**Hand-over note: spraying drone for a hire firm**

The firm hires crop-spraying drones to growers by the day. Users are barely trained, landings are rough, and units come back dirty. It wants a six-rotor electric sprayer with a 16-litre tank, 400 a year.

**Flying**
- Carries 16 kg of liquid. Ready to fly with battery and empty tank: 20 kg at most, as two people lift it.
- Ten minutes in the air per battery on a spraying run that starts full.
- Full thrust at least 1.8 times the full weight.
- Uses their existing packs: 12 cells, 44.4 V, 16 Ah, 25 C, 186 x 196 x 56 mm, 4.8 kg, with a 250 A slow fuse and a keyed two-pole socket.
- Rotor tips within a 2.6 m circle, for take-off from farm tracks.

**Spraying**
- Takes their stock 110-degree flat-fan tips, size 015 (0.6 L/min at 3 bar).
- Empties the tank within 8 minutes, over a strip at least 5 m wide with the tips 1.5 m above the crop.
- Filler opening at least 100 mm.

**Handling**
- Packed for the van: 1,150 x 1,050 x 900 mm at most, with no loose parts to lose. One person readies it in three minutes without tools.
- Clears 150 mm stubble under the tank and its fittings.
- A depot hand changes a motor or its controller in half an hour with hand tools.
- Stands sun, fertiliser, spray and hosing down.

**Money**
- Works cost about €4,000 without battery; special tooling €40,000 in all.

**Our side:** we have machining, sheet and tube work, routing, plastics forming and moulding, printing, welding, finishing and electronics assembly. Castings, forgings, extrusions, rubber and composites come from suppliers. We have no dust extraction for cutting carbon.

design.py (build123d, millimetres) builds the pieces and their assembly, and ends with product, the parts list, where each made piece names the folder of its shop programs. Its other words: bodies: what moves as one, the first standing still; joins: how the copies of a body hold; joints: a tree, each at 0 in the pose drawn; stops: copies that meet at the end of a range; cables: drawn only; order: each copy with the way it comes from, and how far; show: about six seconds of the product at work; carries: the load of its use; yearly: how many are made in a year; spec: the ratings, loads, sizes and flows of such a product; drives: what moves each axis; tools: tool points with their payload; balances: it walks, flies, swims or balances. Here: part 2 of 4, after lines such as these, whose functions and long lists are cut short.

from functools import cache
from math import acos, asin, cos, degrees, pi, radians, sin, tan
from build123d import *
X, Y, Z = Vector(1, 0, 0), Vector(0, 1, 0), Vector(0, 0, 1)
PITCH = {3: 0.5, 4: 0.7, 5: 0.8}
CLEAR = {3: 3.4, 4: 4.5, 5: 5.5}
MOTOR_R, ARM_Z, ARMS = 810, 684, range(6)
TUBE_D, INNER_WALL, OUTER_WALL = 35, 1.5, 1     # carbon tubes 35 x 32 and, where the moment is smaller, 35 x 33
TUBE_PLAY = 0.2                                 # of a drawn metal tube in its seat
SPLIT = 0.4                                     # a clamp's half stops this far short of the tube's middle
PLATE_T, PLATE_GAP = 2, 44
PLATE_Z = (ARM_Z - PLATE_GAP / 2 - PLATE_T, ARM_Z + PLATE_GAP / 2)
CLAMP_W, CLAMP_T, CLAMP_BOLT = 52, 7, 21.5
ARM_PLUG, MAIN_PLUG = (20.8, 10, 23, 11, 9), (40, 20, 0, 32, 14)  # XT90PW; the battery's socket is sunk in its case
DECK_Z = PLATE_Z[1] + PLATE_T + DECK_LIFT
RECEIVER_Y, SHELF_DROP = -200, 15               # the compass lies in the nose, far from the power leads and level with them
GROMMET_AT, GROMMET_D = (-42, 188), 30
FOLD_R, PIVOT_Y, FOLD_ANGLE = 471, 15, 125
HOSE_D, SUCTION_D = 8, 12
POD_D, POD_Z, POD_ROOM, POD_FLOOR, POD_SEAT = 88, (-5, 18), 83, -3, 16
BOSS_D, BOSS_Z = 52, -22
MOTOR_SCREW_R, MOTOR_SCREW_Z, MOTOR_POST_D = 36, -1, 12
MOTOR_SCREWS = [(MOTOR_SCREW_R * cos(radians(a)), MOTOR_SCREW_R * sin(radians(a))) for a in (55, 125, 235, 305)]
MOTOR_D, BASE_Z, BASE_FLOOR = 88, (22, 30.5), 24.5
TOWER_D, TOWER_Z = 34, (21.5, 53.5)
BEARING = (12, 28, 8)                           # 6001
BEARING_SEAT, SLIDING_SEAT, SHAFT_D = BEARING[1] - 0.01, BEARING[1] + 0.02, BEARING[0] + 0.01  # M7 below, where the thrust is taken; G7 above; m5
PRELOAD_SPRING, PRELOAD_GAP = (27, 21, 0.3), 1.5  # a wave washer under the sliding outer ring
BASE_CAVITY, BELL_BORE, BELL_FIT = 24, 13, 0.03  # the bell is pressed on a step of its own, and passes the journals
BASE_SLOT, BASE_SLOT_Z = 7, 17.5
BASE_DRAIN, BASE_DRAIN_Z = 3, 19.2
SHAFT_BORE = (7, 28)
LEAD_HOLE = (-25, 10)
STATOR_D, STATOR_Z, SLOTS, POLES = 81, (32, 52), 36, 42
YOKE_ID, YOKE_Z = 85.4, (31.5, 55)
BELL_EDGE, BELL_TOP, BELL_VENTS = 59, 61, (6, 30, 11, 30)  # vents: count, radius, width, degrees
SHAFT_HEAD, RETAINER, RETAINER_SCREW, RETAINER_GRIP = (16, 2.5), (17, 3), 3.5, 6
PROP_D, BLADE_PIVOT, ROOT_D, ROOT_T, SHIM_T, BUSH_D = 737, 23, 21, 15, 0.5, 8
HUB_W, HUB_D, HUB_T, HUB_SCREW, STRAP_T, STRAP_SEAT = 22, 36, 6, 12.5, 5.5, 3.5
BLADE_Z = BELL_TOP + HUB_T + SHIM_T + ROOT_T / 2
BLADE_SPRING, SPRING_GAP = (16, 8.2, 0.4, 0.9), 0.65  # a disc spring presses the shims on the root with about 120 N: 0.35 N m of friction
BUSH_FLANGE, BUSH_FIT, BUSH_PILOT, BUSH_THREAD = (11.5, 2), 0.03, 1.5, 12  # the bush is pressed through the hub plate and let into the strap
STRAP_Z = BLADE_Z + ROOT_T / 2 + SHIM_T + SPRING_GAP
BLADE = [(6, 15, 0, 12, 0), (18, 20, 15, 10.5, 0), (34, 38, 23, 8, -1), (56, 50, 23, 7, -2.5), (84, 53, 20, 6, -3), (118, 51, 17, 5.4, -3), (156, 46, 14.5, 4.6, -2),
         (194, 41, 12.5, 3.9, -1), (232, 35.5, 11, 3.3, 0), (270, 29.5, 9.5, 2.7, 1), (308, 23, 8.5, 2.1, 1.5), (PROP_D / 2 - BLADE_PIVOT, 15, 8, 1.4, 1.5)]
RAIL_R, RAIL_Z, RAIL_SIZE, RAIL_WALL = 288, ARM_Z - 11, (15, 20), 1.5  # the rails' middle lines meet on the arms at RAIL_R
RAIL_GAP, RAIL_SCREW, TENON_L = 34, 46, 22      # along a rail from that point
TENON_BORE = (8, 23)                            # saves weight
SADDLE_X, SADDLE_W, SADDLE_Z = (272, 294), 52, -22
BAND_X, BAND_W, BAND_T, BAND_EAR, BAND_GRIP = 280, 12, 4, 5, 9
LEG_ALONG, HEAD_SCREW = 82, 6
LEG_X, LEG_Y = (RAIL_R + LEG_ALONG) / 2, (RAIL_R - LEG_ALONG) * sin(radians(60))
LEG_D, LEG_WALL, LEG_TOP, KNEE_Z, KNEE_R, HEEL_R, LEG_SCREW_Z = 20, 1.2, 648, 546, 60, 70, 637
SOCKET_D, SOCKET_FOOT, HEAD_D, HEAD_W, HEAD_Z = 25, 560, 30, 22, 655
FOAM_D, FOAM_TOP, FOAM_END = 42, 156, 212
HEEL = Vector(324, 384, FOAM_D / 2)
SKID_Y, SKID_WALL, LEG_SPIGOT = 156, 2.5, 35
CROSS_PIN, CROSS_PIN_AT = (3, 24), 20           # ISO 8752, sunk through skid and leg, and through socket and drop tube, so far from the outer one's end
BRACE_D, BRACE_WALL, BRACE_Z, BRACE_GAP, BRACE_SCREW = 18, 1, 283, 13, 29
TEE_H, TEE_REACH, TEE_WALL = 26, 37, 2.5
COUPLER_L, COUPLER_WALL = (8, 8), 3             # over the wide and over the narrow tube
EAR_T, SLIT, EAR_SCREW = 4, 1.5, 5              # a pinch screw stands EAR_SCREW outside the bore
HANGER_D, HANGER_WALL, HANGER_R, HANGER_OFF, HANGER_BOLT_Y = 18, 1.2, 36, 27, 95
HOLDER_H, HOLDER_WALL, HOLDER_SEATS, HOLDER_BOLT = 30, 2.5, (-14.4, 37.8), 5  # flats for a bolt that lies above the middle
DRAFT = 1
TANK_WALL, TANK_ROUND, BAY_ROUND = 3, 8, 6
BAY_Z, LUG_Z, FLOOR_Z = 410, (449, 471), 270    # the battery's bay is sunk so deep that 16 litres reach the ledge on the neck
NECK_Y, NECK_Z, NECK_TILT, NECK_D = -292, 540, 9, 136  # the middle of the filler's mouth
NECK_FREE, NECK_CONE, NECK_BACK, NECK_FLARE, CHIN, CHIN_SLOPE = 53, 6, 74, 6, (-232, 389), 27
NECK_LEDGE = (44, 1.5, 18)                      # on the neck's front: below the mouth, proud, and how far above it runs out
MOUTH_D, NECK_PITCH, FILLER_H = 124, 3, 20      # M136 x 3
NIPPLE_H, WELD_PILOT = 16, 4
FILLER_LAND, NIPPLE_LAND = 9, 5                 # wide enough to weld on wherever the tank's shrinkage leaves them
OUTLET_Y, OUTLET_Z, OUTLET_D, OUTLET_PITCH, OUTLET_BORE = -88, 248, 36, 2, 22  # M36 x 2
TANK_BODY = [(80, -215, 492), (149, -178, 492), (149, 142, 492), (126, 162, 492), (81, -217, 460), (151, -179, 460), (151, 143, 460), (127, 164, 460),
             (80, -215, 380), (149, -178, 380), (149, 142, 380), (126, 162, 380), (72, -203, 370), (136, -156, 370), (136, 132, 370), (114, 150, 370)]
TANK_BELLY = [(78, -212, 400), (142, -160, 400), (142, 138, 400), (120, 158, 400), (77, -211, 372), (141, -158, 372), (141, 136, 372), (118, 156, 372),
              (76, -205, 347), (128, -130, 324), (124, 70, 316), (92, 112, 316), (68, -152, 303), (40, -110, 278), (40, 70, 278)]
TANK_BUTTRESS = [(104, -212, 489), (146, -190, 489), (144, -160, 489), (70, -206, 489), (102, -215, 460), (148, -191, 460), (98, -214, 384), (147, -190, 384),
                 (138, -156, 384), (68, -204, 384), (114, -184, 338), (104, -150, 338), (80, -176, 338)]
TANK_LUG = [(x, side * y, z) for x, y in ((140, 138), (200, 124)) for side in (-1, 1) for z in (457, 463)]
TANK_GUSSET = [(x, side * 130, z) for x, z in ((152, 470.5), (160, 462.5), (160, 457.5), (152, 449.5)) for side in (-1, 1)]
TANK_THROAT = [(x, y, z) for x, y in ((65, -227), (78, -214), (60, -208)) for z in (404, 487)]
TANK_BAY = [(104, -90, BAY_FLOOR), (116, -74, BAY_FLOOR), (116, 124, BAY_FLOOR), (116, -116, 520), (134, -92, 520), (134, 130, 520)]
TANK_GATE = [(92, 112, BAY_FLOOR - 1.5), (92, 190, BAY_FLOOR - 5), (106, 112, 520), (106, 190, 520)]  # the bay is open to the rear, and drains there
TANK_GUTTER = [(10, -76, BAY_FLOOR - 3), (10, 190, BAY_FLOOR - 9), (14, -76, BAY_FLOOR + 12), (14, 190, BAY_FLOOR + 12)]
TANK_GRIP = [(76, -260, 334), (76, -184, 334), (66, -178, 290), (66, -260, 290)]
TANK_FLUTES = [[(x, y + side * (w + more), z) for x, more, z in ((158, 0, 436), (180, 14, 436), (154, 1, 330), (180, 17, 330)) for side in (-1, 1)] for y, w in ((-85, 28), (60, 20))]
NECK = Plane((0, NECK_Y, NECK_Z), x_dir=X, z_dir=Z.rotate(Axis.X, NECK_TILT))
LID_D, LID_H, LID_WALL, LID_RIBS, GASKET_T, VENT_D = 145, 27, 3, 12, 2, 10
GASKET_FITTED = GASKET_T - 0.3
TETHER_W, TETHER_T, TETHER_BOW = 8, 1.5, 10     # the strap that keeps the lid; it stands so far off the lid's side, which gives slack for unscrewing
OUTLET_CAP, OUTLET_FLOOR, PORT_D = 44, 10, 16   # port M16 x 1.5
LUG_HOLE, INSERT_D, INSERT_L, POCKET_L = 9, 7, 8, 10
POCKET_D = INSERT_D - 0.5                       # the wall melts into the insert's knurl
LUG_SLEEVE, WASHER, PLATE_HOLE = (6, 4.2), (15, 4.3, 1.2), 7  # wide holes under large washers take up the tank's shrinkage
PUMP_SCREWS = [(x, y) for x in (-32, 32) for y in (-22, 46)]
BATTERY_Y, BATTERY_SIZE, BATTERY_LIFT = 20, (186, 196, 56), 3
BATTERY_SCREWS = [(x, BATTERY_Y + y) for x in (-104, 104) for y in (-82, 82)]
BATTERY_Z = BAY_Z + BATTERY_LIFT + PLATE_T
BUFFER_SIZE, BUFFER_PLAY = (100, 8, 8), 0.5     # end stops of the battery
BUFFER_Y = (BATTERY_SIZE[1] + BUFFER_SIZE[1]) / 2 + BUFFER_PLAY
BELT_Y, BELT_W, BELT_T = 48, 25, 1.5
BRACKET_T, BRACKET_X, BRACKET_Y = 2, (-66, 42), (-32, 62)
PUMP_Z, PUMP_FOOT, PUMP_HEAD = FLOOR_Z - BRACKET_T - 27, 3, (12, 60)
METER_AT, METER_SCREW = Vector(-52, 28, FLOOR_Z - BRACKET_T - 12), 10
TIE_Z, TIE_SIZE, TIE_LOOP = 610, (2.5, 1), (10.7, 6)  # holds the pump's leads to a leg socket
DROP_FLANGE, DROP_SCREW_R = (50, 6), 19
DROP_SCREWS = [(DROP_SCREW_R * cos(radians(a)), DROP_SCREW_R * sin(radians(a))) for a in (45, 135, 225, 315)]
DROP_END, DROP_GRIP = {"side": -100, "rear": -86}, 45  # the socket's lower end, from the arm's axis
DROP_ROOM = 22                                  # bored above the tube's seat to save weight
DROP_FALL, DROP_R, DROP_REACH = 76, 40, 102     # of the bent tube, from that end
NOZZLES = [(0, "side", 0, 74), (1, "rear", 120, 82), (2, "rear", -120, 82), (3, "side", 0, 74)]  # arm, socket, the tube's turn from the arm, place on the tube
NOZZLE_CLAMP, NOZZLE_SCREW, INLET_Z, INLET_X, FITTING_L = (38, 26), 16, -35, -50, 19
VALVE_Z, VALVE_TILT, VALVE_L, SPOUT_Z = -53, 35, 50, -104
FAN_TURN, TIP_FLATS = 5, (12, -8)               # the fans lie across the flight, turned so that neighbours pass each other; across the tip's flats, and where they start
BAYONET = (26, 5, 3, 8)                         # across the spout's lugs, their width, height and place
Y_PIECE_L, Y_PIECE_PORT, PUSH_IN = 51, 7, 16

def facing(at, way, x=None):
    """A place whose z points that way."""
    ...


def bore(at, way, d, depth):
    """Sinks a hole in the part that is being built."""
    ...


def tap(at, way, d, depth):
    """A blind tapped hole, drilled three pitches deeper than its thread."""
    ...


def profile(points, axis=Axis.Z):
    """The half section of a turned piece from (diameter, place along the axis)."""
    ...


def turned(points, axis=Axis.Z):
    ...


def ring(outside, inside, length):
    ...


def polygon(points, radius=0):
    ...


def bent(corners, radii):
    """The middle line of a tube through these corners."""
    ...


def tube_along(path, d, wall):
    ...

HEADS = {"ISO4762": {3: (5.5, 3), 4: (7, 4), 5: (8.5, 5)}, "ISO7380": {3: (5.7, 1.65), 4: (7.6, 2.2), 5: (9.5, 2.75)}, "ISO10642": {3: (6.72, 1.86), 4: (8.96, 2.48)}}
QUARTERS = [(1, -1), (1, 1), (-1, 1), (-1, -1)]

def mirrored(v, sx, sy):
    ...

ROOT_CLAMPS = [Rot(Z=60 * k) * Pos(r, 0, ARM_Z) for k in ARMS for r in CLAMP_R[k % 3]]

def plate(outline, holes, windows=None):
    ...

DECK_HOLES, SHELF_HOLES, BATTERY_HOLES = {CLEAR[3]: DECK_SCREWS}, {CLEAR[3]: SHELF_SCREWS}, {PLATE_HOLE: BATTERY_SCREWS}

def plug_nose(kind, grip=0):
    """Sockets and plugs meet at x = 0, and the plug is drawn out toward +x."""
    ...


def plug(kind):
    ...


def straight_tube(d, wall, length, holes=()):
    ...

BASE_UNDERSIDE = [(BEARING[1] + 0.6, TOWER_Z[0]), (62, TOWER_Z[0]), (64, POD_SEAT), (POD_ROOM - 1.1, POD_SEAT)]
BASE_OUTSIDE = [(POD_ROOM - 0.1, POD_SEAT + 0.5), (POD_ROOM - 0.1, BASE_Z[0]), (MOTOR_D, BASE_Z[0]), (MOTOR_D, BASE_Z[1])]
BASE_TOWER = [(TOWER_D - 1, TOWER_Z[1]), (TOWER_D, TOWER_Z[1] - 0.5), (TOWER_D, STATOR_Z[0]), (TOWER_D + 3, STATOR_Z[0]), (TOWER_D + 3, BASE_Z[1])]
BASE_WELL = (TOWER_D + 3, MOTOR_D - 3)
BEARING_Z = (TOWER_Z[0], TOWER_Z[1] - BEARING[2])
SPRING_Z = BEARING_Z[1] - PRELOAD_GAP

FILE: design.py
BASE_BORE = [(BEARING[1] + 0.6, TOWER_Z[1]), (SLIDING_SEAT, TOWER_Z[1] - 0.3), (SLIDING_SEAT, SPRING_Z), (BASE_CAVITY, SPRING_Z), (BASE_CAVITY, BEARING_Z[0] + BEARING[2]),
             (BEARING_SEAT, BEARING_Z[0] + BEARING[2]), (BEARING_SEAT, TOWER_Z[0] + 0.3)]
BASE_DRAINS = [((X * POD_ROOM / 2 + Z * BASE_DRAIN_Z).rotate(Axis.Z, angle), -X.rotate(Axis.Z, angle)) for angle in (0, 90, 180, 270)]


def base_slots():
    """They lighten the rim between the screws, and lead rain to the drains."""
    with BuildSketch() as slots:
        for middle, half in ((0, 41), (90, 21), (180, 41), (270, 21)):
            SlotArc(Edge.make_circle(MOTOR_SCREW_R + 0.5, start_angle=-half, end_angle=half), BASE_SLOT, rotation=middle)
    return slots.sketch


def make_motor_base():
    with BuildPart() as base:
        well = [(BASE_WELL[1], BASE_Z[1]), (BASE_WELL[1], BASE_FLOOR), (BASE_WELL[0], BASE_FLOOR)]
        revolve(profile(BASE_UNDERSIDE + BASE_OUTSIDE + well + BASE_TOWER[-2::-1] + BASE_BORE), Axis.Z)
        extrude(Pos(Z=BASE_SLOT_Z) * base_slots(), BASE_FLOOR - BASE_SLOT_Z, dir=Z, mode=Mode.SUBTRACT)
        for x, y in MOTOR_SCREWS:
            bore((x, y, POD_SEAT), Z, 4, BASE_FLOOR - POD_SEAT)
        bore((LEAD_HOLE[0], 0, POD_SEAT), Z, LEAD_HOLE[1], BASE_FLOOR - POD_SEAT)
        for at, way in BASE_DRAINS:
            bore(at, way, BASE_DRAIN, BASE_SLOT)
    return base.part


def make_stator():
    low, high = STATOR_Z
    with BuildPart() as stator:
        with BuildSketch(Plane.XY.offset(low)):
            Circle(STATOR_D / 2)
            with PolarLocations(STATOR_D / 2, SLOTS):
                Rectangle(4, 1.6, mode=Mode.SUBTRACT)
            Circle(TOWER_D / 2 + 0.02, mode=Mode.SUBTRACT)
        extrude(amount=high - low)
        for z, way in ((low, -1), (high, 1)):  # end turns of the winding
            revolve(profile([(58, z), (76, z), (73, z + way * 3.5), (61, z + way * 3.5)]), Axis.Z)
    return stator.part


def make_magnet_ring():
    with BuildPart() as rotor:
        revolve(profile([(YOKE_ID, YOKE_Z[0]), (MOTOR_D, YOKE_Z[0]), (MOTOR_D, YOKE_Z[1]), (YOKE_ID, YOKE_Z[1])]), Axis.Z)
        with BuildSketch(Plane.XY.offset(STATOR_Z[0])):
            with PolarLocations(STATOR_D / 2 + 0.4, POLES):
                Rectangle(2.2, 4.8, align=(Align.MIN, Align.CENTER))
        extrude(amount=STATOR_Z[1] - STATOR_Z[0])
    return rotor.part


BELL_LIP = STATOR_Z[1] + 0.5
BELL_CROWN = [(72, BELL_TOP), (MOTOR_D - 1, BELL_EDGE), (MOTOR_D, BELL_EDGE - 0.5)]
BELL_SPIGOT = [(YOKE_ID - 0.7, BELL_LIP), (YOKE_ID - 0.06, BELL_LIP + 0.3), (YOKE_ID - 0.06, YOKE_Z[1]), (MOTOR_D, YOKE_Z[1])]
BELL_HUB = [(17, TOWER_Z[1]), (17, 55), (36, 55), (36, 57.5)]
BELL_ROOM = 82


def bell_vents():
    count, radius, wide, angle = BELL_VENTS
    with BuildSketch() as vents:
        with PolarLocations(0, count):
            SlotArc(Edge.make_circle(radius, start_angle=-angle / 2, end_angle=angle / 2), wide)
    return vents.sketch


def make_motor_bell():
    with BuildPart() as bell:
        revolve(profile([(BELL_BORE, BELL_TOP), *BELL_CROWN, *BELL_SPIGOT[::-1], (BELL_ROOM, BELL_LIP), (BELL_ROOM, BELL_HUB[-1][1]), *BELL_HUB[::-1], (BELL_BORE, TOWER_Z[1])]), Axis.Z)
        extrude(Pos(Z=BELL_LIP) * bell_vents(), BELL_TOP - BELL_LIP, dir=Z, mode=Mode.SUBTRACT)
        for side in (-1, 1):
            bore((side * HUB_SCREW, 0, BELL_TOP), -Z, 4, BELL_TOP - TOWER_Z[1])
    return bell.part


SHAFT_END = TOWER_Z[0] + 0.3
SHAFT_OUTSIDE = [(BEARING[0] - 0.6, SHAFT_END), (SHAFT_D, SHAFT_END + 0.5), (SHAFT_D, TOWER_Z[1] + 0.2), (BELL_BORE + BELL_FIT, TOWER_Z[1] + 1.2),
                 (BELL_BORE + BELL_FIT, BELL_TOP), (SHAFT_HEAD[0], BELL_TOP), (SHAFT_HEAD[0], BELL_TOP + SHAFT_HEAD[1])]


def make_motor_shaft():
    with BuildPart() as shaft:
        revolve(profile([(0, SHAFT_END), *SHAFT_OUTSIDE, (0, BELL_TOP + SHAFT_HEAD[1])]), Axis.Z)
        bore((0, 0, BELL_TOP + SHAFT_HEAD[1]), -Z, *SHAFT_BORE)
        for side in (-1, 1):
            tap((side * RETAINER_SCREW, 0, SHAFT_END), Z, 3, RETAINER_GRIP)
    return shaft.part


SPACER_SIZE = (16, BEARING[0] + 0.1, BEARING_Z[1] - BEARING_Z[0] - BEARING[2])


def make_bearing_spacer():
    return ring(*SPACER_SIZE)


def make_bearing_spring():
    """Three waves, drawn 0.2 into the ring that they press."""
    outside, inside, thick = PRELOAD_SPRING
    rise = (PRELOAD_GAP + 0.2 - thick) / 2
    with BuildPart() as washer:
        for wave in range(3):
            sections = [Rot(Z=120 * wave + step) * Pos((outside + inside) / 4, 0, thick / 2 + rise * (1 + cos(radians(3 * step)))) * Face.make_rect((outside - inside) / 2, thick, Plane.XZ)
                        for step in range(0, 121, 10)]
            loft(sections)
    return washer.part


def make_shaft_retainer():
    with BuildPart() as retainer:
        Cylinder(RETAINER[0] / 2, RETAINER[1], align=(Align.CENTER, Align.CENTER, Align.MAX))
        with Locations((-RETAINER_SCREW, 0, 0), (RETAINER_SCREW, 0, 0)):
            CounterSinkHole(CLEAR[3] / 2, HEADS["ISO10642"][3][0] / 2, counter_sink_angle=90)
    return retainer.part


# ================================================================ propeller
HUB_BORE, FLANGE_SEAT = SHAFT_HEAD[0] + 0.05, BUSH_FLANGE[0] + 0.5


def hub_plan(disc):
    with BuildSketch() as plan:
        SlotCenterToCenter(2 * BLADE_PIVOT, HUB_W, rotation=90)
        if disc:
            Circle(HUB_D / 2)
            fillet(plan.vertices().filter_by(lambda v: abs(v.Y) < BLADE_PIVOT - 1), 6)
    return plan.sketch


def make_hub_plate():
    with BuildPart() as hub:
        extrude(hub_plan(True), HUB_T, dir=Z)
        bore((0, 0, 0), Z, HUB_BORE, HUB_T)
        for side in (-1, 1):
            bore((side * HUB_SCREW, 0, 0), Z, CLEAR[4], HUB_T)
            bore((0, side * BLADE_PIVOT, 0), Z, BUSH_D, HUB_T)
            bore((0, side * BLADE_PIVOT, 0), Z, FLANGE_SEAT, BUSH_FLANGE[1])
    return hub.part


def make_hub_strap():
    with BuildPart() as strap:
        extrude(hub_plan(False), STRAP_T, dir=Z)
        with Locations((0, -BLADE_PIVOT, STRAP_T), (0, BLADE_PIVOT, STRAP_T)):
            CounterBoreHole(CLEAR[5] / 2, 5, STRAP_T - STRAP_SEAT)
        for side in (-1, 1):
            bore((0, side * BLADE_PIVOT, 0), Z, BUSH_D, BUSH_PILOT)
    return strap.part


BUSH_L, BUSH_JOURNAL = STRAP_Z + BUSH_PILOT - BELL_TOP, BUSH_D - 0.05
BUSH_OUTSIDE = [(BUSH_JOURNAL - 0.6, BUSH_L), (BUSH_JOURNAL, BUSH_L - 0.3), (BUSH_JOURNAL, HUB_T), (BUSH_D + BUSH_FIT, HUB_T - 0.3),
                (BUSH_D + BUSH_FIT, BUSH_FLANGE[1]), BUSH_FLANGE, (BUSH_FLANGE[0], 0)]


def make_blade_bush():
    """It carries the blade's pull in shear into plate and strap; the screw only holds the strap down."""
    core = 5 - PITCH[5]
    return turned([*BUSH_OUTSIDE, (core, 0), (core, BUSH_L - BUSH_THREAD), (5, BUSH_L - BUSH_THREAD), (5, BUSH_L)])


def make_blade_spring():
    """At its free height; its rim stands on the upper shim, and the strap presses its middle down."""
    outside, inside, thick, free = BLADE_SPRING
    return turned([(outside, 0), (outside, thick), (inside, free), (inside, free - thick)])


def make_blade(hand):
    """A blade along x from its pivot; hand 1 turns anticlockwise seen from above."""
    sections = []
    for x, chord, pitch, thick, sweep_back in BLADE:
        points = []
        for k in range(12):
            u, v = cos(radians(30 * k)), sin(radians(30 * k))
            along, up = chord / 2 * u, thick / 2 * v * (1 + 0.45 * u) + (0.035 * chord * (0.5 - u * u) if pitch else 0)
            points.append(Vector(x, hand * (sweep_back + along * cos(radians(pitch)) - up * sin(radians(pitch))), along * sin(radians(pitch)) + up * cos(radians(pitch))))
        sections.append(Face(Wire([Edge.make_spline(points, periodic=True, parameters=list(range(13)))])))
    with BuildPart() as blade:
        loft(sections)
        Cylinder(ROOT_D / 2, ROOT_T)
        bore((0, 0, -ROOT_T / 2), Z, BUSH_D + 0.1, ROOT_T)
    return blade.part


# ================================================================ rails and landing gear
RAIL_L = RAIL_R - 2 * RAIL_GAP

RAIL_HOLES = [s - RAIL_GAP for s in (RAIL_SCREW, LEG_ALONG - HEAD_SCREW, LEG_ALONG + HEAD_SCREW, RAIL_R - RAIL_SCREW)]
TENON = [size - 2 * (RAIL_WALL + TUBE_PLAY) for size in RAIL_SIZE]


def saddle_plan(sides, tenons):
    with BuildSketch() as plan:
        with Locations((sum(SADDLE_X) / 2, 0)):
            RectangleRounded(SADDLE_X[1] - SADDLE_X[0], SADDLE_W, 3)
        for side in sides:
            with Locations(Pos(RAIL_R, 0) * Rot(Z=120 * side) * Pos(10, 0)):
                Rectangle(RAIL_GAP + tenons * TENON_L - 10, TENON[0], align=(Align.MIN, Align.CENTER))
        fillet(plan.vertices().filter_by(lambda v: 20 < (Vector(v) - X * RAIL_R).length < RAIL_GAP - 4 and abs(abs(Vector(v.X - RAIL_R, abs(v.Y)).rotate(Axis.Z, -120).Y) - TENON[0] / 2) < 0.01), 4.5)
    return plan.sketch


def tenon_holes(sides):
    return [(Vector(RAIL_R, 0, RAIL_Z - ARM_Z) + Vector(RAIL_SCREW, TENON[0] / 2).rotate(Axis.Z, 120 * side), (-Y).rotate(Axis.Z, 120 * side)) for side in sides]


def tenon_ends(sides):
    return [(Vector(RAIL_R, 0, RAIL_Z - ARM_Z) + way * (RAIL_GAP + TENON_L), -way) for way in (X.rotate(Axis.Z, 120 * side) for side in sides)]


def saddle(sides):
    """Cradles an arm; a tenon on each of these sides enters a rail."""
    with BuildPart() as block:
        extrude(Pos(Z=SADDLE_Z) * saddle_plan(sides, False), -SADDLE_Z - SPLIT, dir=Z)
        extrude(Pos(Z=RAIL_Z - ARM_Z) * saddle_plan(sides, True), TENON[1] / 2, both=True)
        bore((SADDLE_X[0] - 20, 0, 0), X, TUBE_D, 60)
        for side in (-1, 1):
            tap((BAND_X, side * CLAMP_BOLT, -SPLIT), -Z, 3, BAND_GRIP)
        for at, way in tenon_holes(sides):
            bore(at, way, CLEAR[4], TENON[0])
        for at, way in tenon_ends(sides):
            bore(at, way, *TENON_BORE)
    return block.part


def make_middle_saddle():
    return saddle((1, -1))


def make_left_saddle():
    return saddle((1,))


def make_right_saddle():
    return saddle((-1,))


def make_saddle_band():
    with BuildPart() as band:
        with BuildSketch(Plane.YZ) as shape:
            Circle(TUBE_D / 2 + BAND_T)
            Rectangle(CLAMP_W, 2 * BAND_EAR)
            Circle(TUBE_D / 2, mode=Mode.SUBTRACT)
            split(bisect_by=Plane.ZX.offset(SPLIT))
            fillet(shape.vertices().filter_by(lambda v: v.Y > 1 and abs(v.X) < CLAMP_BOLT), 3.5)
        extrude(amount=BAND_W / 2, both=True)
        for side in (-1, 1):
            bore((0, side * CLAMP_BOLT, 0), Z, CLEAR[3], BAND_EAR)
            bore((0, side * CLAMP_BOLT, BAND_EAR), Z, 6, TUBE_D / 2)
    return band.part


def make_rail():
    with BuildPart() as rail:
        with BuildSketch(Plane.YZ):
            RectangleRounded(*RAIL_SIZE, RAIL_WALL)
            Rectangle(RAIL_SIZE[0] - 2 * RAIL_WALL, RAIL_SIZE[1] - 2 * RAIL_WALL, mode=Mode.SUBTRACT)
        extrude(amount=RAIL_L)
        for x in RAIL_HOLES:
            bore((x, -RAIL_SIZE[0] / 2, 0), Y, CLEAR[4], RAIL_SIZE[0])
    return rail.part


SOCKET_TOP, HOLDER_Z = RAIL_Z + RAIL_SIZE[1] / 2, SOCKET_FOOT + HOLDER_H / 2
SOCKET_OUTSIDE = [(SOCKET_D - 1, SOCKET_FOOT), (SOCKET_D, SOCKET_FOOT + 0.5), (SOCKET_D, HEAD_Z - 5), (HEAD_D, HEAD_Z), (HEAD_D, SOCKET_TOP)]
LEG_SEAT = LEG_D + TUBE_PLAY
SOCKET_BORE = [(LEG_SEAT + 1, SOCKET_FOOT), (LEG_SEAT, SOCKET_FOOT + 0.5), (LEG_SEAT, LEG_TOP)]
HEAD_BORE = 14                                  # saves weight
HEAD_SLOT, HEAD_FLAT = RAIL_SIZE[0] + TUBE_PLAY, RAIL_SIZE[1] + 2
HOLDER_BOLT_Z = HOLDER_Z + HOLDER_BOLT
SOCKET_HOLES = [(LEG_SCREW_Z, X), *((HOLDER_BOLT_Z, X.rotate(Axis.Z, a)) for a in (-30, 30))]  # one of the lower two takes the holder's bolt


def make_leg_socket():
    """Its x lies along the rail, toward the middle arm."""
    with BuildPart() as socket:
        revolve(profile([*SOCKET_OUTSIDE, (HEAD_BORE, SOCKET_TOP), (HEAD_BORE, LEG_TOP), *SOCKET_BORE[::-1]]), Axis.Z)
        with Locations((0, 0, SOCKET_TOP)):
            Box(HEAD_D, HEAD_SLOT, 2 * RAIL_SIZE[1], mode=Mode.SUBTRACT)
            with GridLocations(0, HEAD_W + 10, 1, 2):
                Box(HEAD_D, 10, 2 * HEAD_FLAT, mode=Mode.SUBTRACT)
        for side in (-1, 1):
            bore((side * HEAD_SCREW, -HEAD_W / 2, RAIL_Z), Y, CLEAR[4], HEAD_W)
        for z, way in SOCKET_HOLES:
            bore(Z * z - way * SOCKET_D / 2, way, CLEAR[4], SOCKET_D)
    return socket.part


KNEE = Vector(LEG_X, LEG_Y, KNEE_Z)
SHIN = (HEEL - KNEE).normalized()


def on_shin(z):
    return KNEE + SHIN * ((z - KNEE_Z) / SHIN.Z)


def leg_corners(hand):
    """Of the rear right leg, or for hand -1 of the rear left one."""
    return [mirrored(p, hand, 1) for p in (Vector(LEG_X, LEG_Y, LEG_TOP), KNEE, HEEL, Vector(HEEL.X, SKID_Y - LEG_SPIGOT, HEEL.Z))]


def leg_holes(hand):
    screws = [(Vector(hand * LEG_X, LEG_Y, z) - way * LEG_D / 2, way, CLEAR[4]) for z, way in ((LEG_SCREW_Z, mirrored(X.rotate(Axis.Z, 120), hand, 1)), (HOLDER_BOLT_Z, Y))]
    return screws + [(Vector(hand * HEEL.X, SKID_Y - CROSS_PIN_AT, HEEL.Z - LEG_D / 2), Z, CROSS_PIN[0])]


def leg(hand):
    with BuildPart() as tube:
        add(tube_along(bent(leg_corners(hand), (KNEE_R, HEEL_R)), LEG_D, LEG_WALL))
        for at, way, d in leg_holes(hand):
            bore(at - way, way, d, LEG_D + 2)
    return tube.part


def make_right_leg():
    return leg(1)


def make_left_leg():
    return leg(-1)


FOAM_BORE = LEG_D - 1


def make_foot_sleeve():
    """From the heel: x along the skid, y up the shin's side."""
    shin = Vector(SHIN.Y, (1 - SHIN.Y ** 2) ** 0.5, 0) * (on_shin(FOAM_TOP) - HEEL).length
    return tube_along(bent([shin, Vector(), X * (HEEL.Y - FOAM_END)], (HEEL_R,)), FOAM_D, (FOAM_D - FOAM_BORE) / 2)


PIN_CLEAR, SKID_SEAT = CROSS_PIN[0] + 0.1, LEG_SPIGOT + 1
SKID_HOLES = [((x, 0, -SOCKET_D / 2), Z, PIN_CLEAR, SOCKET_D) for x in (CROSS_PIN_AT, 2 * SKID_Y - CROSS_PIN_AT)]
SKID_SEATS = [((0, 0, 0), X, LEG_SEAT, SKID_SEAT), ((2 * SKID_Y, 0, 0), -X, LEG_SEAT, SKID_SEAT)]


def make_skid():
    with BuildPart() as skid:
        add(straight_tube(SOCKET_D, SKID_WALL, 2 * SKID_Y))
        for hole in SKID_SEATS + SKID_HOLES:
            bore(*hole)
    return skid.part


def make_cross_pin():  # a spring pin as it sits in its hole, without its slit
    d, length = CROSS_PIN
    return turned([(1.8, -length / 2), (d - 0.5, -length / 2), (d + 0.04, 0.6 - length / 2), (d + 0.04, length / 2 - 0.6), (d - 0.5, length / 2), (1.8, length / 2)])


TEE_AT = on_shin(BRACE_Z)
TEE_RISE = degrees(asin(SHIN.X))
TEE_WAY = X.rotate(Axis.Y, -TEE_RISE)
EAR_FACE, TEE_FACE = SLIT / 2 + EAR_T, BRACE_D / 2 + TEE_WALL + 0.5
BRACE_L = 2 * (TEE_AT.X - BRACE_GAP)
BRACE_HOLES = [BRACE_SCREW - BRACE_GAP, BRACE_L + BRACE_GAP - BRACE_SCREW]


def make_brace():
    return straight_tube(BRACE_D, BRACE_WALL, BRACE_L, [((x, 0, side * BRACE_D / 2), -Z * side, CLEAR[3]) for x in BRACE_HOLES for side in (-1, 1)])


def tee_shell(hand):
    """Half of a tee: the leg lies along z, and the brace leaves toward +x."""
    wide, boss, ear = LEG_D + 2 * TEE_WALL, BRACE_D + 2 * TEE_WALL, Vector(-LEG_D / 2 - EAR_SCREW, 0, 0)
    with BuildPart() as shell:
        revolve(profile([(0, -TEE_H / 2), (LEG_D, -TEE_H / 2), (wide, 0.5 - TEE_H / 2), (wide, TEE_H / 2 - 0.5), (LEG_D, TEE_H / 2), (0, TEE_H / 2)]), Axis.Z)
        add(facing((0, 0, 0), TEE_WAY, Y) * turned([(0, 0), (boss, 0), (boss, TEE_REACH - 0.5), (BRACE_D, TEE_REACH), (0, TEE_REACH)]))
        with BuildSketch(Plane.XZ):
            with Locations((ear.X + 3, 0)):
                SlotCenterToCenter(6, 9)
        extrude(amount=-hand * EAR_FACE, taper=DRAFT)
        add(Solid.make_cone(4.2, 3.8, TEE_FACE, Plane(TEE_WAY * BRACE_SCREW, z_dir=Y * hand)))
        split(bisect_by=Plane(Y * hand * SLIT / 2, z_dir=Y * hand))
        bore(-Z * TEE_H, Z, LEG_D, 2 * TEE_H)
        bore((0, 0, 0), TEE_WAY, BRACE_D, TEE_REACH)
        for at in (ear, TEE_WAY * BRACE_SCREW):
            bore(at, Y * hand, CLEAR[3], TEE_FACE)
    return shell.part


def make_left_tee_shell():
    return tee_shell(1)


def make_right_tee_shell():
    return tee_shell(-1)


COUPLER_SCREW = Vector(-SOCKET_D / 2 - EAR_SCREW, 0, 0)


def coupler_blank():
    """The wide tube ends at z = 0 and lies above."""
    (wide, narrow), lean = COUPLER_L, 2 * tan(radians(DRAFT))
    outside = SOCKET_D + 2 * COUPLER_WALL
    with BuildPart() as coupler:
        revolve(profile([(0, wide), (outside - lean * wide, wide), (outside, 0), (outside - 3, -narrow), (0, -narrow)]), Axis.Z)
        with BuildSketch():
            with Locations((COUPLER_SCREW.X + 0.5, 0)):
                RectangleRounded(EAR_SCREW + 5, 2 * EAR_FACE, 1.5)
        extrude(amount=5, both=True, taper=DRAFT / 2)
        revolve(profile([(0, wide), (SOCKET_D, wide), (SOCKET_D, 0), (LEG_D, 0), (LEG_D, -narrow), (0, -narrow)]), Axis.Z, mode=Mode.SUBTRACT)
        gap = [(SLIT / 2 + wide * lean / 2, -wide), (SLIT / 2, 0), (SLIT / 2 + wide * lean / 2, wide)]
        extrude(Plane.YZ * polygon(gap + [(-y, z) for y, z in gap[::-1]]), SOCKET_D, dir=-X, mode=Mode.SUBTRACT)
    return coupler.part


def make_tube_coupler():
    with BuildPart() as coupler:
        add(coupler_blank())
        bore(COUPLER_SCREW - Y * 10, Y, CLEAR[3], 20)
    return coupler.part


def holder_plan():
    with BuildSketch() as plan:
        Circle(SOCKET_D / 2 + HOLDER_WALL)
        with Locations((HANGER_OFF, 0)):
            Circle(HANGER_D / 2 + HOLDER_WALL)
        with Locations((HANGER_OFF / 2, 0)):
            Rectangle(HANGER_OFF, HANGER_D)
        fillet(plan.vertices().filter_by(lambda v: 0 < v.X < HANGER_OFF), 4.5)
        with Locations((HOLDER_SEATS[0], 0)):
            Rectangle(HOLDER_SEATS[1] - HOLDER_SEATS[0], 2 * SOCKET_D, align=(Align.MIN, Align.CENTER), mode=Mode.INTERSECT)
    return plan.sketch


def make_hanger_holder():
    with BuildPart() as holder:
        extrude(holder_plan(), HOLDER_H / 2, both=True)
        bore((0, 0, -HOLDER_H / 2), Z, SOCKET_D + 0.1, HOLDER_H)
        bore((HANGER_OFF, 0, -HOLDER_H / 2), Z, HANGER_D + TUBE_PLAY, HOLDER_H - HOLDER_WALL)
        bore((HOLDER_SEATS[0], 0, HOLDER_BOLT), X, CLEAR[4], HOLDER_SEATS[1] - HOLDER_SEATS[0])
    return holder.part


HANGER_Y, HANGER_Z, HANGER_TOP = LEG_Y - HANGER_OFF, LUG_Z[1] + HANGER_D / 2, SOCKET_FOOT + HOLDER_H - HOLDER_WALL
HANGER_CORNERS = [Vector(0, -HANGER_Y, HANGER_TOP), Vector(0, -HANGER_Y, HANGER_Z), Vector(0, HANGER_Y, HANGER_Z), Vector(0, HANGER_Y, HANGER_TOP)]
HANGER_HOLES = [(Vector(0, side * (HANGER_Y - HANGER_D / 2), HOLDER_BOLT_Z), Y * side, CLEAR[4]) for side in (-1, 1)]
HANGER_HOLES += [(Vector(0, side * HANGER_BOLT_Y, LUG_Z[1] + HANGER_D), -Z, LUG_SLEEVE[0] + 0.2) for side in (-1, 1)]


def make_hanger():
    with BuildPart() as hanger:
        add(tube_along(bent(HANGER_CORNERS, (HANGER_R, HANGER_R)), HANGER_D, HANGER_WALL))
        for at, way, d in HANGER_HOLES:
            bore(at - way, way, d, HANGER_D + 2)
    return hanger.part


# ================================================================ tank
TANK_BOLTS = [(sx * LEG_X, sy * HANGER_BOLT_Y) for sx, sy in QUARTERS]
TANK_POCKETS = [(Vector(x, y, FLOOR_Z), Z) for x, y in PUMP_SCREWS] + [(Vector(x, y, BAY_Z), -Z) for x, y in BATTERY_SCREWS]


def facets(corners, radius, sides=(1, -1)):
    """A faceted lump round these corners on those sides, with edges of that radius."""
    hull = ConvexPolyhedron([(side * x, y, z) for x, y, z in corners for side in sides], mode=Mode.PRIVATE).clean()
    return offset(hull, radius, kind=Kind.ARC, mode=Mode.PRIVATE)


def tank_neck(inset):
    r, chin = NECK_D / 2 - inset, Plane((0, *CHIN), x_dir=X, z_dir=(-Z).rotate(Axis.X, -CHIN_SLOPE))
    shoulder, cone = -NECK_FREE - inset, NECK_CONE + inset * 0.6
    with BuildPart() as neck:
        with BuildSketch(NECK.offset(-FILLER_H - inset)):
            with BuildLine():
                bow = CenterArc((0, 0), r, 180 + NECK_FLARE, 180 - 2 * NECK_FLARE)
                wide = (bow @ 1).X + (NECK_BACK - (bow @ 1).Y) * tan(radians(NECK_FLARE))
                Polyline(bow @ 1, (wide, NECK_BACK), (-wide, NECK_BACK), bow @ 0)
            make_face()
        extrude(amount=-190)
        split(bisect_by=chin.offset(-inset), keep=Keep.BOTTOM)
        floor = max(neck.faces(), key=lambda f: f.normal_at().dot(chin.z_dir))
        fillet(floor.edges().sort_by(Axis.Y)[:3], 14 - inset)
        add(NECK * turned([(2 * r, 0), (2 * r, shoulder + cone), (2 * (r + cone), shoulder), (4 * r, shoulder), (4 * r, 0)]), mode=Mode.SUBTRACT)
        below, proud, high = NECK_LEDGE
        loft([NECK.offset(z - below) * Pos(Y=-y) * Face(Wire.make_circle(r - 0.5)) for z, y in ((inset * 0.7, proud + 0.5), (high, 0))])
    return neck.part


def core_pin(d, length, inset, through):
    """A pin of the mould with the wall that grows on it; the wall runs out in a small cove at each root."""
    if not inset:
        return ring(d, 0, length)
    wide, cove = d + 2 * inset, 1.1
    root = [(wide + 2 * cove + 1, 0), (wide + 2 * cove + 1, inset - 0.5), (wide, inset + cove)]
    tip = [(d, length - z) for d, z in root[::-1]] if through else [(wide, length), (wide - inset * 0.6, length + inset * 0.55), (d - 1, length + inset)]
    return turned([(0, 0), *root, *tip, (0, tip[-1][1])])


NIPPLE_Z = OUTLET_Z + NIPPLE_H


@cache
def tank_body(inset):
    """The tank as the mould holds it, inset from its skin."""
    lump, hollow = TANK_ROUND - inset, TANK_ROUND + inset
    with BuildPart() as tank:
        add([facets(TANK_BODY, lump), facets(TANK_BELLY, lump)])
        for corners in (TANK_BUTTRESS, TANK_GUSSET):
            add([facets(corners, lump, [side]) for side in (1, -1)])
        add([facets(flute, hollow, [side]) for flute in TANK_FLUTES for side in (1, -1)], mode=Mode.SUBTRACT)
        add([facets(TANK_LUG, lump, [side]) for side in (1, -1)])
        for corners in (TANK_BAY, TANK_GATE, TANK_GUTTER):
            add(facets(corners, hollow), mode=Mode.SUBTRACT)
            fillet(tank.edges(Select.NEW), BAY_ROUND - inset)
        add(facets(TANK_GRIP, hollow), mode=Mode.SUBTRACT)
        add([tank_neck(inset), *(facets(TANK_THROAT, lump, [side]) for side in (1, -1))])
        funnel = [(0, NIPPLE_Z + inset), (OUTLET_D - 2 * inset, NIPPLE_Z + inset), (OUTLET_D - 2 * inset, 268 + inset * 0.4), (100 - 2 * inset, 298 + inset * 0.4), (0, 298 + inset * 0.4)]
        add(Pos(Y=OUTLET_Y) * turned(funnel))
        for x, y in TANK_BOLTS:  # moulded through the lugs
            add(Pos(x, y, LUG_Z[0]) * core_pin(LUG_HOLE, LUG_Z[1] - LUG_Z[0], inset, True), mode=Mode.SUBTRACT)
        for at, way in TANK_POCKETS:  # blind, for the inserts
            add(facing(at, way) * core_pin(POCKET_D, POCKET_L, inset, False), mode=Mode.SUBTRACT)
    return tank.part


FILLER_SEAT = NECK.offset(-FILLER_H)
FILLER_HOLE, NIPPLE_HOLE = NECK_D - 2 * FILLER_LAND, OUTLET_D - 2 * NIPPLE_LAND


def make_tank():
    with BuildPart() as tank:
        add(tank_body(0))
        add(tank_body(TANK_WALL), mode=Mode.SUBTRACT)
        bore(FILLER_SEAT.origin, -NECK.z_dir, FILLER_HOLE, 2 * TANK_WALL)
        bore((0, OUTLET_Y, NIPPLE_Z), Z, NIPPLE_HOLE, 2 * TANK_WALL)
    return tank.part


def make_tank_insert():  # its knurl is melted into the wall, and is left off
    return turned([(4, 0), (POCKET_D, 0), (POCKET_D, -INSERT_L), (4, -INSERT_L)])


def welded_neck(d, high, hole):
    """The outside of a threaded neck, from its mouth at z = 0 to the pilot that enters the tank."""
    return [(d - 4, 0), (d, -2), (d, -high), (hole - 0.1, -high), (hole - 0.1, 0.5 - high - WELD_PILOT), (hole - 1.1, -high - WELD_PILOT)]


FILLER_OUTSIDE, NIPPLE_OUTSIDE = welded_neck(NECK_D, FILLER_H, FILLER_HOLE), welded_neck(OUTLET_D, NIPPLE_H, NIPPLE_HOLE)
FILLER_INSIDE = [(MOUTH_D, 0), (MOUTH_D, 7 - FILLER_H), (FILLER_HOLE - 5, 3 - FILLER_H), (FILLER_HOLE - 5, -FILLER_H - WELD_PILOT)]
NIPPLE_INSIDE = [(OUTLET_BORE, 0), (OUTLET_BORE, -NIPPLE_H - WELD_PILOT)]


def make_filler_ring():  # spin-welded to the tank
    return turned(FILLER_OUTSIDE + FILLER_INSIDE[::-1])


def make_outlet_nipple():  # spin-welded to the tank
    return turned(NIPPLE_OUTSIDE + NIPPLE_INSIDE[::-1])


def lid_plan():
    """A round rim with shallow grips."""
    r, pitch = LID_D / 2, 360 / LID_RIBS
    spot = lambda radius, angle: (radius * cos(radians(angle)), radius * sin(radians(angle)))
    with BuildSketch() as plan:
        with BuildLine():
            for k in range(LID_RIBS):
                a = k * pitch
                ThreePointArc(spot(r, a - 6), spot(r, a), spot(r, a + 6))
                ThreePointArc(spot(r, a + 6), spot(r - 1.6, a + pitch / 2), spot(r, a + pitch - 6))
        make_face()
    return plan.sketch


LID_RELIEF, LID_RIM = (NECK_D + 0.4, 5), LID_WALL - LID_H
LID_MOUTH = [(NECK_D + 1.5, LID_RIM), (NECK_D + 1.5, LID_RIM + 3.5)]  # passes over the weld and the plain neck below it
LID_OUTSIDE = [(LID_D - 4, LID_WALL), (LID_D + 1, LID_WALL - 2.5), (LID_D + 1, LID_RIM)]


def make_tank_lid():
    """The gasket lies under z = 0."""
    d, high = LID_RELIEF
    with BuildPart() as lid:
        revolve(profile([(VENT_D, LID_WALL), *LID_OUTSIDE, *LID_MOUTH, (NECK_D, LID_MOUTH[1][1] + 0.5), (NECK_D, -high), (d, -high), (d, 0), (VENT_D, 0)]), Axis.Z)
        extrude(Pos(Z=LID_RIM) * lid_plan(), LID_H, dir=Z, mode=Mode.INTERSECT)
    return lid.part


def make_lid_gasket():  # it springs into the relief behind the lid's thread
    return ring(LID_RELIEF[0] + 0.2, MOUTH_D, GASKET_T)


def make_lid_vent():
    head = LID_WALL + TETHER_T  # it holds the tether's eye on the lid
    return turned([(3, -5), (VENT_D, -5), (VENT_D, head), (24, head), (20, head + 3), (3, head + 3)])


def make_lid_tether():
    """About the lid: a loop round the neck below its rim, and a strap past its side to an eye round the vent."""
    side, low, neck = LID_D / 2 + TETHER_BOW, LID_RIM - 4, NECK_D / 2 + 0.5
    strap = [(0, LID_WALL), (side, LID_WALL), (side, low + TETHER_T), (neck, low + TETHER_T), (neck, low),
             (side + TETHER_T, low), (side + TETHER_T, LID_WALL + TETHER_T), (0, LID_WALL + TETHER_T)]
    with BuildPart() as tether:
        extrude(Plane.XZ * polygon(strap), TETHER_W / 2, both=True)
        add(Pos(Z=low) * ring(NECK_D + 4 * TETHER_T, NECK_D - 1.5, 3))  # stretched on
        add(Solid.make_cylinder(10, TETHER_T, Plane.XY.offset(LID_WALL)))
        bore((0, 0, LID_WALL), Z, VENT_D + 0.4, TETHER_T)
    return tether.part


OUTLET_DEPTH = 17
OUTLET_OUTSIDE = [(OUTLET_CAP - 1, OUTLET_DEPTH), (OUTLET_CAP, OUTLET_DEPTH - 0.5), (OUTLET_CAP, 1.5 - OUTLET_FLOOR), (OUTLET_CAP - 3, -OUTLET_FLOOR)]
OUTLET_RELIEF = (OUTLET_D + 0.5, 4)


def make_outlet_cap():
    """The seal lies on z = 0."""
    d, high = OUTLET_RELIEF
    return turned([*OUTLET_OUTSIDE, (PORT_D, -OUTLET_FLOOR), (PORT_D, 0), (d, 0), (d, high), (OUTLET_D, high), (OUTLET_D, OUTLET_DEPTH)])


def make_strainer():  # a mesh thimble on a rubber flange, which seals the outlet; its mesh is drawn solid
    return turned([(17, 0), (OUTLET_D - 2, 0), (OUTLET_D - 2, GASKET_T), (19, GASKET_T), (19, 26), (12, 26), (12, 25), (17, 25)])


ELBOW_Z, ELBOW_REACH = -23, 24


def make_outlet_elbow():
    with BuildPart() as elbow:
        revolve(profile([(0, 8), (PORT_D, 8), (PORT_D, 0), (22, 0), (22, -6), (19, -6), (19, ELBOW_Z), (0, ELBOW_Z)]), Axis.Z)
        with Locations((0, 0, ELBOW_Z)):
            Sphere(9.4)
        add(Solid.make_cylinder(9, ELBOW_REACH, Plane((0, 0, ELBOW_Z), z_dir=X)))
        bore((0, 0, 8), -Z, 10, 11 - ELBOW_Z)
        bore((-2, 0, ELBOW_Z), X, 9, ELBOW_REACH + 2)
    return elbow.part


def bracket_outline():
    (x0, x1), (y0, y1) = BRACKET_X, BRACKET_Y
    return polygon([(-x1, y0), (x1, y0), (x1, y1), (x0, y1), (x0, 0), (-x1, -12)], 5)


METER_SCREWS = [(METER_AT.X, METER_AT.Y + side * METER_SCREW) for side in (-1, 1)]
BRACKET_HOLES = {CLEAR[4]: PUMP_SCREWS, CLEAR[3]: METER_SCREWS, 36: [(0, 12)]}


def make_pump_bracket():
    return plate(bracket_outline(), BRACKET_HOLES)


PUMP_INLET, PUMP_OUTLET, PUMP_BELL = Vector(38, 28, 0), Vector(12, PUMP_HEAD[1] + 10, 0), (-56, -32)


def make_pump():
    """About its shaft, which lies along y."""
    top = FLOOR_Z - BRACKET_T - PUMP_Z
    with BuildPart() as pump:
        with BuildSketch(Plane.XZ.offset(-PUMP_HEAD[1])):
            RectangleRounded(52, 50, 8)
        extrude(amount=PUMP_HEAD[1] - PUMP_HEAD[0])
        add(Solid.make_cylinder(24.5, PUMP_HEAD[0] - PUMP_BELL[0] + 4, Plane((0, PUMP_HEAD[0], 0), z_dir=-Y)))
        with BuildSketch(Plane.XY.offset(top)):
            with Locations((0, 12)):
                RectangleRounded(76, 82, 5)
        extrude(amount=-PUMP_FOOT)
        for x, y in PUMP_SCREWS:
            bore((x, y, top), -Z, CLEAR[4], PUMP_FOOT)
        for at, way, d, inside in ((PUMP_INLET, X, 17, 10.5), (PUMP_OUTLET, Y, 13, 6.5)):
            add(Solid.make_cylinder(d / 2, 14, Plane(at, z_dir=-way)))
            bore(at, -way, inside, 14)
        bore((0, PUMP_BELL[0] - 1, 0), Y, 44, PUMP_BELL[1] - PUMP_BELL[0] + 2)
        bore((0, PUMP_BELL[1], 0), Y, 8, 50)
        bore((0, PUMP_BELL[0], 0), -Y, 6, 5)  # breather
    return pump.part


def make_pump_rotor():
    return turned([(0, PUMP_BELL[0]), (42, PUMP_BELL[0]), (42, PUMP_BELL[1]), (7.95, PUMP_BELL[1]), (7.95, PUMP_BELL[1] + 48), (0, PUMP_BELL[1] + 48)])


METER_L = 58


def make_flow_meter():
    with BuildPart() as meter:
        Box(24, 32, 24)
        fillet(meter.edges().filter_by(Axis.Z), 4)
        Cylinder(7, METER_L, rotation=(90, 0, 0))
        bore((0, -METER_L / 2, 0), Y, 6, METER_L)
        for side in (-1, 1):
            bore((0, side * METER_SCREW, 12), -Z, 3, 7)
    return meter.part


def make_y_piece():
    """The single port at the origin, the two others toward +z."""
    with BuildPart() as piece:
        Cylinder(7.5, 26, align=(Align.CENTER, Align.CENTER, Align.MIN))
        with BuildSketch(Plane.XY.offset(22)):
            SlotCenterToCenter(2 * Y_PIECE_PORT, 15.5)
        extrude(amount=Y_PIECE_L - 22)
        bore((0, 0, 0), Z, HOSE_D, PUSH_IN)
        bore((0, 0, 0), Z, 6, 30)
        bore((-Y_PIECE_PORT, 0, 29), X, 5, 2 * Y_PIECE_PORT)
        for side in (-1, 1):
            bore((side * Y_PIECE_PORT, 0, Y_PIECE_L), -Z, HOSE_D, PUSH_IN)
            bore((side * Y_PIECE_PORT, 0, Y_PIECE_L), -Z, 6, Y_PIECE_L - 25)
    return piece.part


def tie_outline(more):
    """Round the leg socket and the leads beside it."""
    (off, small), large = TIE_LOOP, SOCKET_D / 2
    side = X.rotate(Axis.Z, degrees(acos((large - small) / off)))
    touch = [side * (large + more), X * off + side * (small + more)]
    with BuildSketch() as outline:
        Circle(large + more)
        with Locations((off, 0)):
            Circle(small + more)
        add(polygon([(p.X, -p.Y) for p in touch] + [(p.X, p.Y) for p in touch[::-1]]))
    return outline.sketch


def make_cable_tie():
    wide, thick = TIE_SIZE
    with BuildPart() as tie:
        extrude(tie_outline(thick), wide / 2, both=True)
        extrude(tie_outline(0), wide / 2, both=True, mode=Mode.SUBTRACT)
    return tie.part


# ================================================================ battery
BATTERY_SOCKET = Pos(GROMMET_AT[0], BATTERY_Y + BATTERY_SIZE[1] / 2, BATTERY_Z + 26) * Rot(Z=90)


def battery_plate_outline():
    with BuildSketch() as outline:
        with Locations((0, BATTERY_Y)):
            RectangleRounded(224, 2 * BUFFER_Y + BUFFER_SIZE[1] + 2, 8)
    return outline.sketch


def battery_plate_windows():
    with BuildSketch() as windows:
        with Locations((0, BATTERY_Y)):
            with GridLocations(BATTERY_SIZE[0] + 5, 2 * BELT_Y, 2, 2):
                SlotCenterToCenter(BELT_W + 1, 5, rotation=90)
            with GridLocations(84, 0, 2, 1):
                RectangleRounded(64, 56, 10)
            with GridLocations(84, 156, 2, 2):
                RectangleRounded(64, 24, 10)
    return windows.sketch


def make_battery_plate():
    return plate(battery_plate_outline(), BATTERY_HOLES, battery_plate_windows())


def make_battery():
    with BuildPart() as pack:
        with Locations((0, BATTERY_Y, BATTERY_Z)):
            Box(*BATTERY_SIZE, align=(Align.CENTER, Align.CENTER, Align.MIN))
        fillet(pack.edges().group_by(Axis.Z)[-1], 4)
        add(BATTERY_SOCKET * plug_nose(MAIN_PLUG), mode=Mode.SUBTRACT)
    return pack.part


def make_battery_plug():
    return plug(MAIN_PLUG)


def make_battery_buffer():
    with BuildPart() as buffer:
        with BuildSketch():
            RectangleRounded(*BUFFER_SIZE[:2], 3)
        extrude(amount=BUFFER_SIZE[2])
    return buffer.part

def make_battery_strap():
    wide, high = BATTERY_SIZE[0], BATTERY_SIZE[2] + PLATE_T
    with BuildPart() as strap:
        with BuildSketch(Plane.XZ):
            with Locations((0, high / 2)):
                RectangleRounded(wide + 2 * BELT_T, high + 2 * BELT_T, BELT_T)
                Rectangle(wide, high, mode=Mode.SUBTRACT)
        extrude(amount=BELT_W / 2, both=True)
    return strap.part


# ================================================================ nozzles
def drop_socket_profile(kind):
    """Outside and inside, each from the lower end."""
    (d, t), end = DROP_FLANGE, DROP_END[kind]
    outside = [(SOCKET_D - 1, end), (SOCKET_D, end + 0.5), (SOCKET_D, BOSS_Z - t - 3), (SOCKET_D + 5, BOSS_Z - t), (d - 3, BOSS_Z - t), (d, BOSS_Z - t + 1.5), (d, BOSS_Z)]
    seat, web = end + DROP_GRIP, LEG_D - 1
    return outside, [(LEG_SEAT + 1, end), (LEG_SEAT, end + 0.5), (LEG_SEAT, seat), (web, seat), (web, seat + 2), (DROP_ROOM, seat + 2), (DROP_ROOM, BOSS_Z)]


def drop_socket(kind):
    outside, inside = drop_socket_profile(kind)
    with BuildPart() as socket:
        revolve(profile(outside + inside[::-1]), Axis.Z)
        for x, y in DROP_SCREWS:
            bore((x, y, BOSS_Z), -Z, CLEAR[3], DROP_FLANGE[1])
        bore((-SOCKET_D / 2, 0, DROP_END[kind] + CROSS_PIN_AT), X, CROSS_PIN[0], SOCKET_D)
    return socket.part


def make_side_drop_socket():
    return drop_socket("side")


def make_rear_drop_socket():
    return drop_socket("rear")


DROP_CORNERS = [Z * DROP_GRIP, -Z * DROP_FALL, Vector(DROP_REACH, 0, -DROP_FALL)]
DROP_HOLES = [(Z * CROSS_PIN_AT - way * LEG_D / 2, way) for way in (X.rotate(Axis.Z, -turn) for _, _, turn, _ in NOZZLES[:3])]  # one for each way that the tube is turned


def make_drop_tube():
    with BuildPart() as tube:
        add(tube_along(bent(DROP_CORNERS, (DROP_R,)), LEG_D, LEG_WALL))
        for at, way in DROP_HOLES:
            bore(at - way, way, PIN_CLEAR, LEG_D + 2)
    return tube.part


def make_tube_plug():
    inside = LEG_D - 2 * LEG_WALL + 0.1
    return turned([(0, 2), (LEG_D - 2, 2), (LEG_D, 1), (LEG_D, 0), (inside, 0), (inside, -9), (inside - 1.5, -10), (inside - 4, -10), (inside - 4, 0), (0, 0)])


def nozzle_clamp(way):
    d, wide = NOZZLE_CLAMP
    with BuildPart() as half:
        Cylinder(d / 2, wide, rotation=(0, 90, 0))
        with BuildSketch():
            SlotCenterToCenter(2 * NOZZLE_SCREW, 14, rotation=90)
        extrude(amount=9, both=True)
        split(bisect_by=Plane((0, 0, way * SPLIT), z_dir=Z * way))
        for side in (-1, 1):
            bore((0, side * NOZZLE_SCREW, 0), Z * way, CLEAR[4] if way > 0 else 4, 20)
            bore((0, side * NOZZLE_SCREW, 9 * way), Z * way, 8, 10)
        bore((-wide / 2, 0, 0), X, LEG_D, wide)
    return half.part


VALVE = Plane((0, 0, VALVE_Z), z_dir=(-X).rotate(Axis.Y, -VALVE_TILT))


def make_nozzle_body():
    """About the drop tube's axis."""
    with BuildPart() as body:
        add(nozzle_clamp(-1))
        revolve(profile([(0, -14), (23, -14), (23, -26), (20, -29), (20, SPOUT_Z), (0, SPOUT_Z)]), Axis.Z)
        add(Solid.make_cylinder(7.5, 22 - INLET_X, Plane((INLET_X, 0, INLET_Z), z_dir=X)))
        add(Solid.make_cylinder(9.5, VALVE_L, VALVE))
        with Locations(Pos(Z=SPOUT_Z + BAYONET[3]) * Rot(Z=FAN_TURN)):
            Box(*BAYONET[:3])
        bore((INLET_X, 0, INLET_Z), X, 10, 9)
        bore((INLET_X, 0, INLET_Z), X, 6, 4 - INLET_X)
        bore((0, 0, INLET_Z + 4), -Z, 7, INLET_Z + 4 - SPOUT_Z)
        bore(VALVE.origin, VALVE.z_dir, 6, VALVE_L)
    return body.part


def make_valve_cap():
    with BuildPart() as cap:
        revolve(profile([(19, -9), (30, -9), (30, 8), (20, 8), (20, 20), (0, 20), (0, 0), (19, 0)]), Axis.Z)
        with PolarLocations(15, 6):
            Box(4, 3, 14)
    return cap.part


def tip_flats(play):
    """What is cut from both sides of the tip, and left standing in the cap."""
    across, start = TIP_FLATS
    return [Solid.make_box(20, 10, 20).moved(Rot(Z=turn) * Pos(-10, across / 2 + play, start - play - 20)) for turn in (0, 180)]


def make_nozzle_cap():
    """A quarter turn brings the ends of its two slots against the spout's lugs; its flats then hold the tip's fan along x."""
    across, wide, high, place = BAYONET
    with BuildPart() as cap:
        revolve(profile([(20.2, 14), (32, 14), (34, 12), (34, -1), (28, -7), (26, -14), (15.2, -14), (15.2, -2), (20.2, -2)]), Axis.Z)
        add([flat & Solid.make_cylinder(9, 14, Plane.XY.offset(-14)) for flat in tip_flats(0.1)])
        with Locations((0, 0, -1)):
            with PolarLocations(15, 2, 90):
                Box(7, 4, 22)
        with BuildSketch(Plane.XY.offset(place + high / 2)):
            for turn in (0, 180):
                add(Rot(Z=turn) * polygon([(0, -wide / 2), (20, -wide / 2), (20, 12), (across / 2 - 3, 12), (wide / 2, across / 2 + 0.5), (0, across / 2 + 0.5)]))
        extrude(amount=-high - 0.2, mode=Mode.SUBTRACT)
        with Locations((0, 0, place - high / 2 - 0.2)):
            Box(wide + 0.4, across + 1, 14, align=(Align.CENTER, Align.CENTER, Align.MIN), mode=Mode.SUBTRACT)
    return cap.part


def make_spray_tip():
    with BuildPart() as tip:
        revolve(profile([(7, 0), (19.5, 0), (19.5, -2), (15, -2), (15, -20), (12, -23), (1.2, -23), (1.2, -20), (7, -16)]), Axis.Z)
        add(tip_flats(0), mode=Mode.SUBTRACT)
        with Locations((0, 0, -23)):
            Box(16, 2, 3, mode=Mode.SUBTRACT)
    return tip.part


def make_hose_fitting():
    with BuildPart() as fitting:
        revolve(profile([(5, -8), (10, -8), (10, 0), (14, 0), (14, FITTING_L), (5, FITTING_L)]), Axis.Z)
        for z, high in ((0, 7), (10, 8)):
            with BuildSketch(Plane.XY.offset(z)):
                RegularPolygon(7.5, 6, major_radius=False)
                Circle(6, mode=Mode.SUBTRACT)
            extrude(amount=high)
    return fitting.part


# ================================================================ where the copies stand
HOME = [Location()]
ARM = [Pos(Z=ARM_Z) * Rot(Z=60 * k) for k in ARMS]
FOLD = [at * Pos(FOLD_R) for at in ARM]
POD = [at * Pos(MOTOR_R) for at in ARM]
PIVOTS = [Pos(0, side * BLADE_PIVOT, BLADE_Z) * Rot(Z=90 * side) for side in (1, -1)]
TURN = [1, -1, 1, -1, 1, -1]                     # anticlockwise or clockwise from above; neighbours are opposed, so that their torques cancel
RAILS = [facing(Vector(sx * RAIL_R / 2, sy * RAIL_R * sin(radians(60)), RAIL_Z), Z, mirrored(X.rotate(Axis.Z, -60), sx, sy)) for sx, sy in QUARTERS]
RAIL_SIDE = [sx * sy for sx, sy in QUARTERS]     # the side of each rail that faces out
SOCKETS = [at * Pos(LEG_ALONG, 0, -RAIL_Z) for at in RAILS]
HOLDERS = [facing((sx * LEG_X, sy * LEG_Y, HOLDER_Z), Z, -Y * sy) for sx, sy in QUARTERS]
TEES = [facing(mirrored(TEE_AT, *q), -mirrored(SHIN, *q), mirrored(SHIN * SHIN.X - X, *q)) for q in QUARTERS]
DROPS = [POD[k] * Pos(Z=DROP_END[kind]) * Rot(Z=turn) for k, kind, turn, _ in NOZZLES]
SPRAYS = [at * Pos(row[3], 0, -DROP_FALL) for at, row in zip(DROPS, NOZZLES)]
COUPLERS = [facing((sx * HEEL.X, sy * SKID_Y, HEEL.Z), -Y * sy, (X * sx).rotate(Axis.Y, 25 * sx)) for sx, sy in QUARTERS] + [at * Rot(Z=-90) for at in DROPS]
OUTLET = Pos(0, OUTLET_Y, OUTLET_Z - GASKET_FITTED)
ELBOW = OUTLET * Pos(Z=-OUTLET_FLOOR) * Rot(Z=35)
TOP_Z = PLATE_Z[1] + PLATE_T
SHELF_Z = PLATE_Z[1] - SHELF_DROP - PLATE_T
MODULES = {"Flight controller": Pos(Z=DECK_Z + PLATE_T) * Rot(Z=90), "Satellite receiver": Pos(0, RECEIVER_Y, SHELF_Z + PLATE_T), "Radio": Pos(0, 126, TOP_Z) * Rot(Z=90),
           "Power module": Rot(Z=-30) * Pos(112, 0, TOP_Z), "Bus hub": Rot(Z=30) * Pos(112, 0, TOP_Z)}
Y_PIECES = [facing((-80, -30, 258), (-1, 0, 0.1), Y), *(facing((side * 234, 94, 482), Z, Y) for side in (1, -1))]


def each(frames, *places):
    return [frame * place for frame in frames for place in places]


def upright(spots, z, way=Z):
    return [facing((x, y, z), way) for x, y in spots]


def across_rails(along, reach, out):
    """Screw heads on the rails' outer side, or nuts on their inner side."""
    return [at * facing((s, side * out * reach, 0), Y * side * out) for at, side in zip(RAILS, RAIL_SIDE) for s in along]


PINCHES = [at * Pos(-LEG_D / 2 - EAR_SCREW) for at in TEES] + [at * Pos(COUPLER_SCREW) for at in COUPLERS]

AT = {
    "Bottom plate": [Pos(Z=PLATE_Z[0])],
    "Top plate": [Pos(Z=PLATE_Z[1])],
    "Root clamp": ROOT_CLAMPS + each(ROOT_CLAMPS, Rot(X=180)),
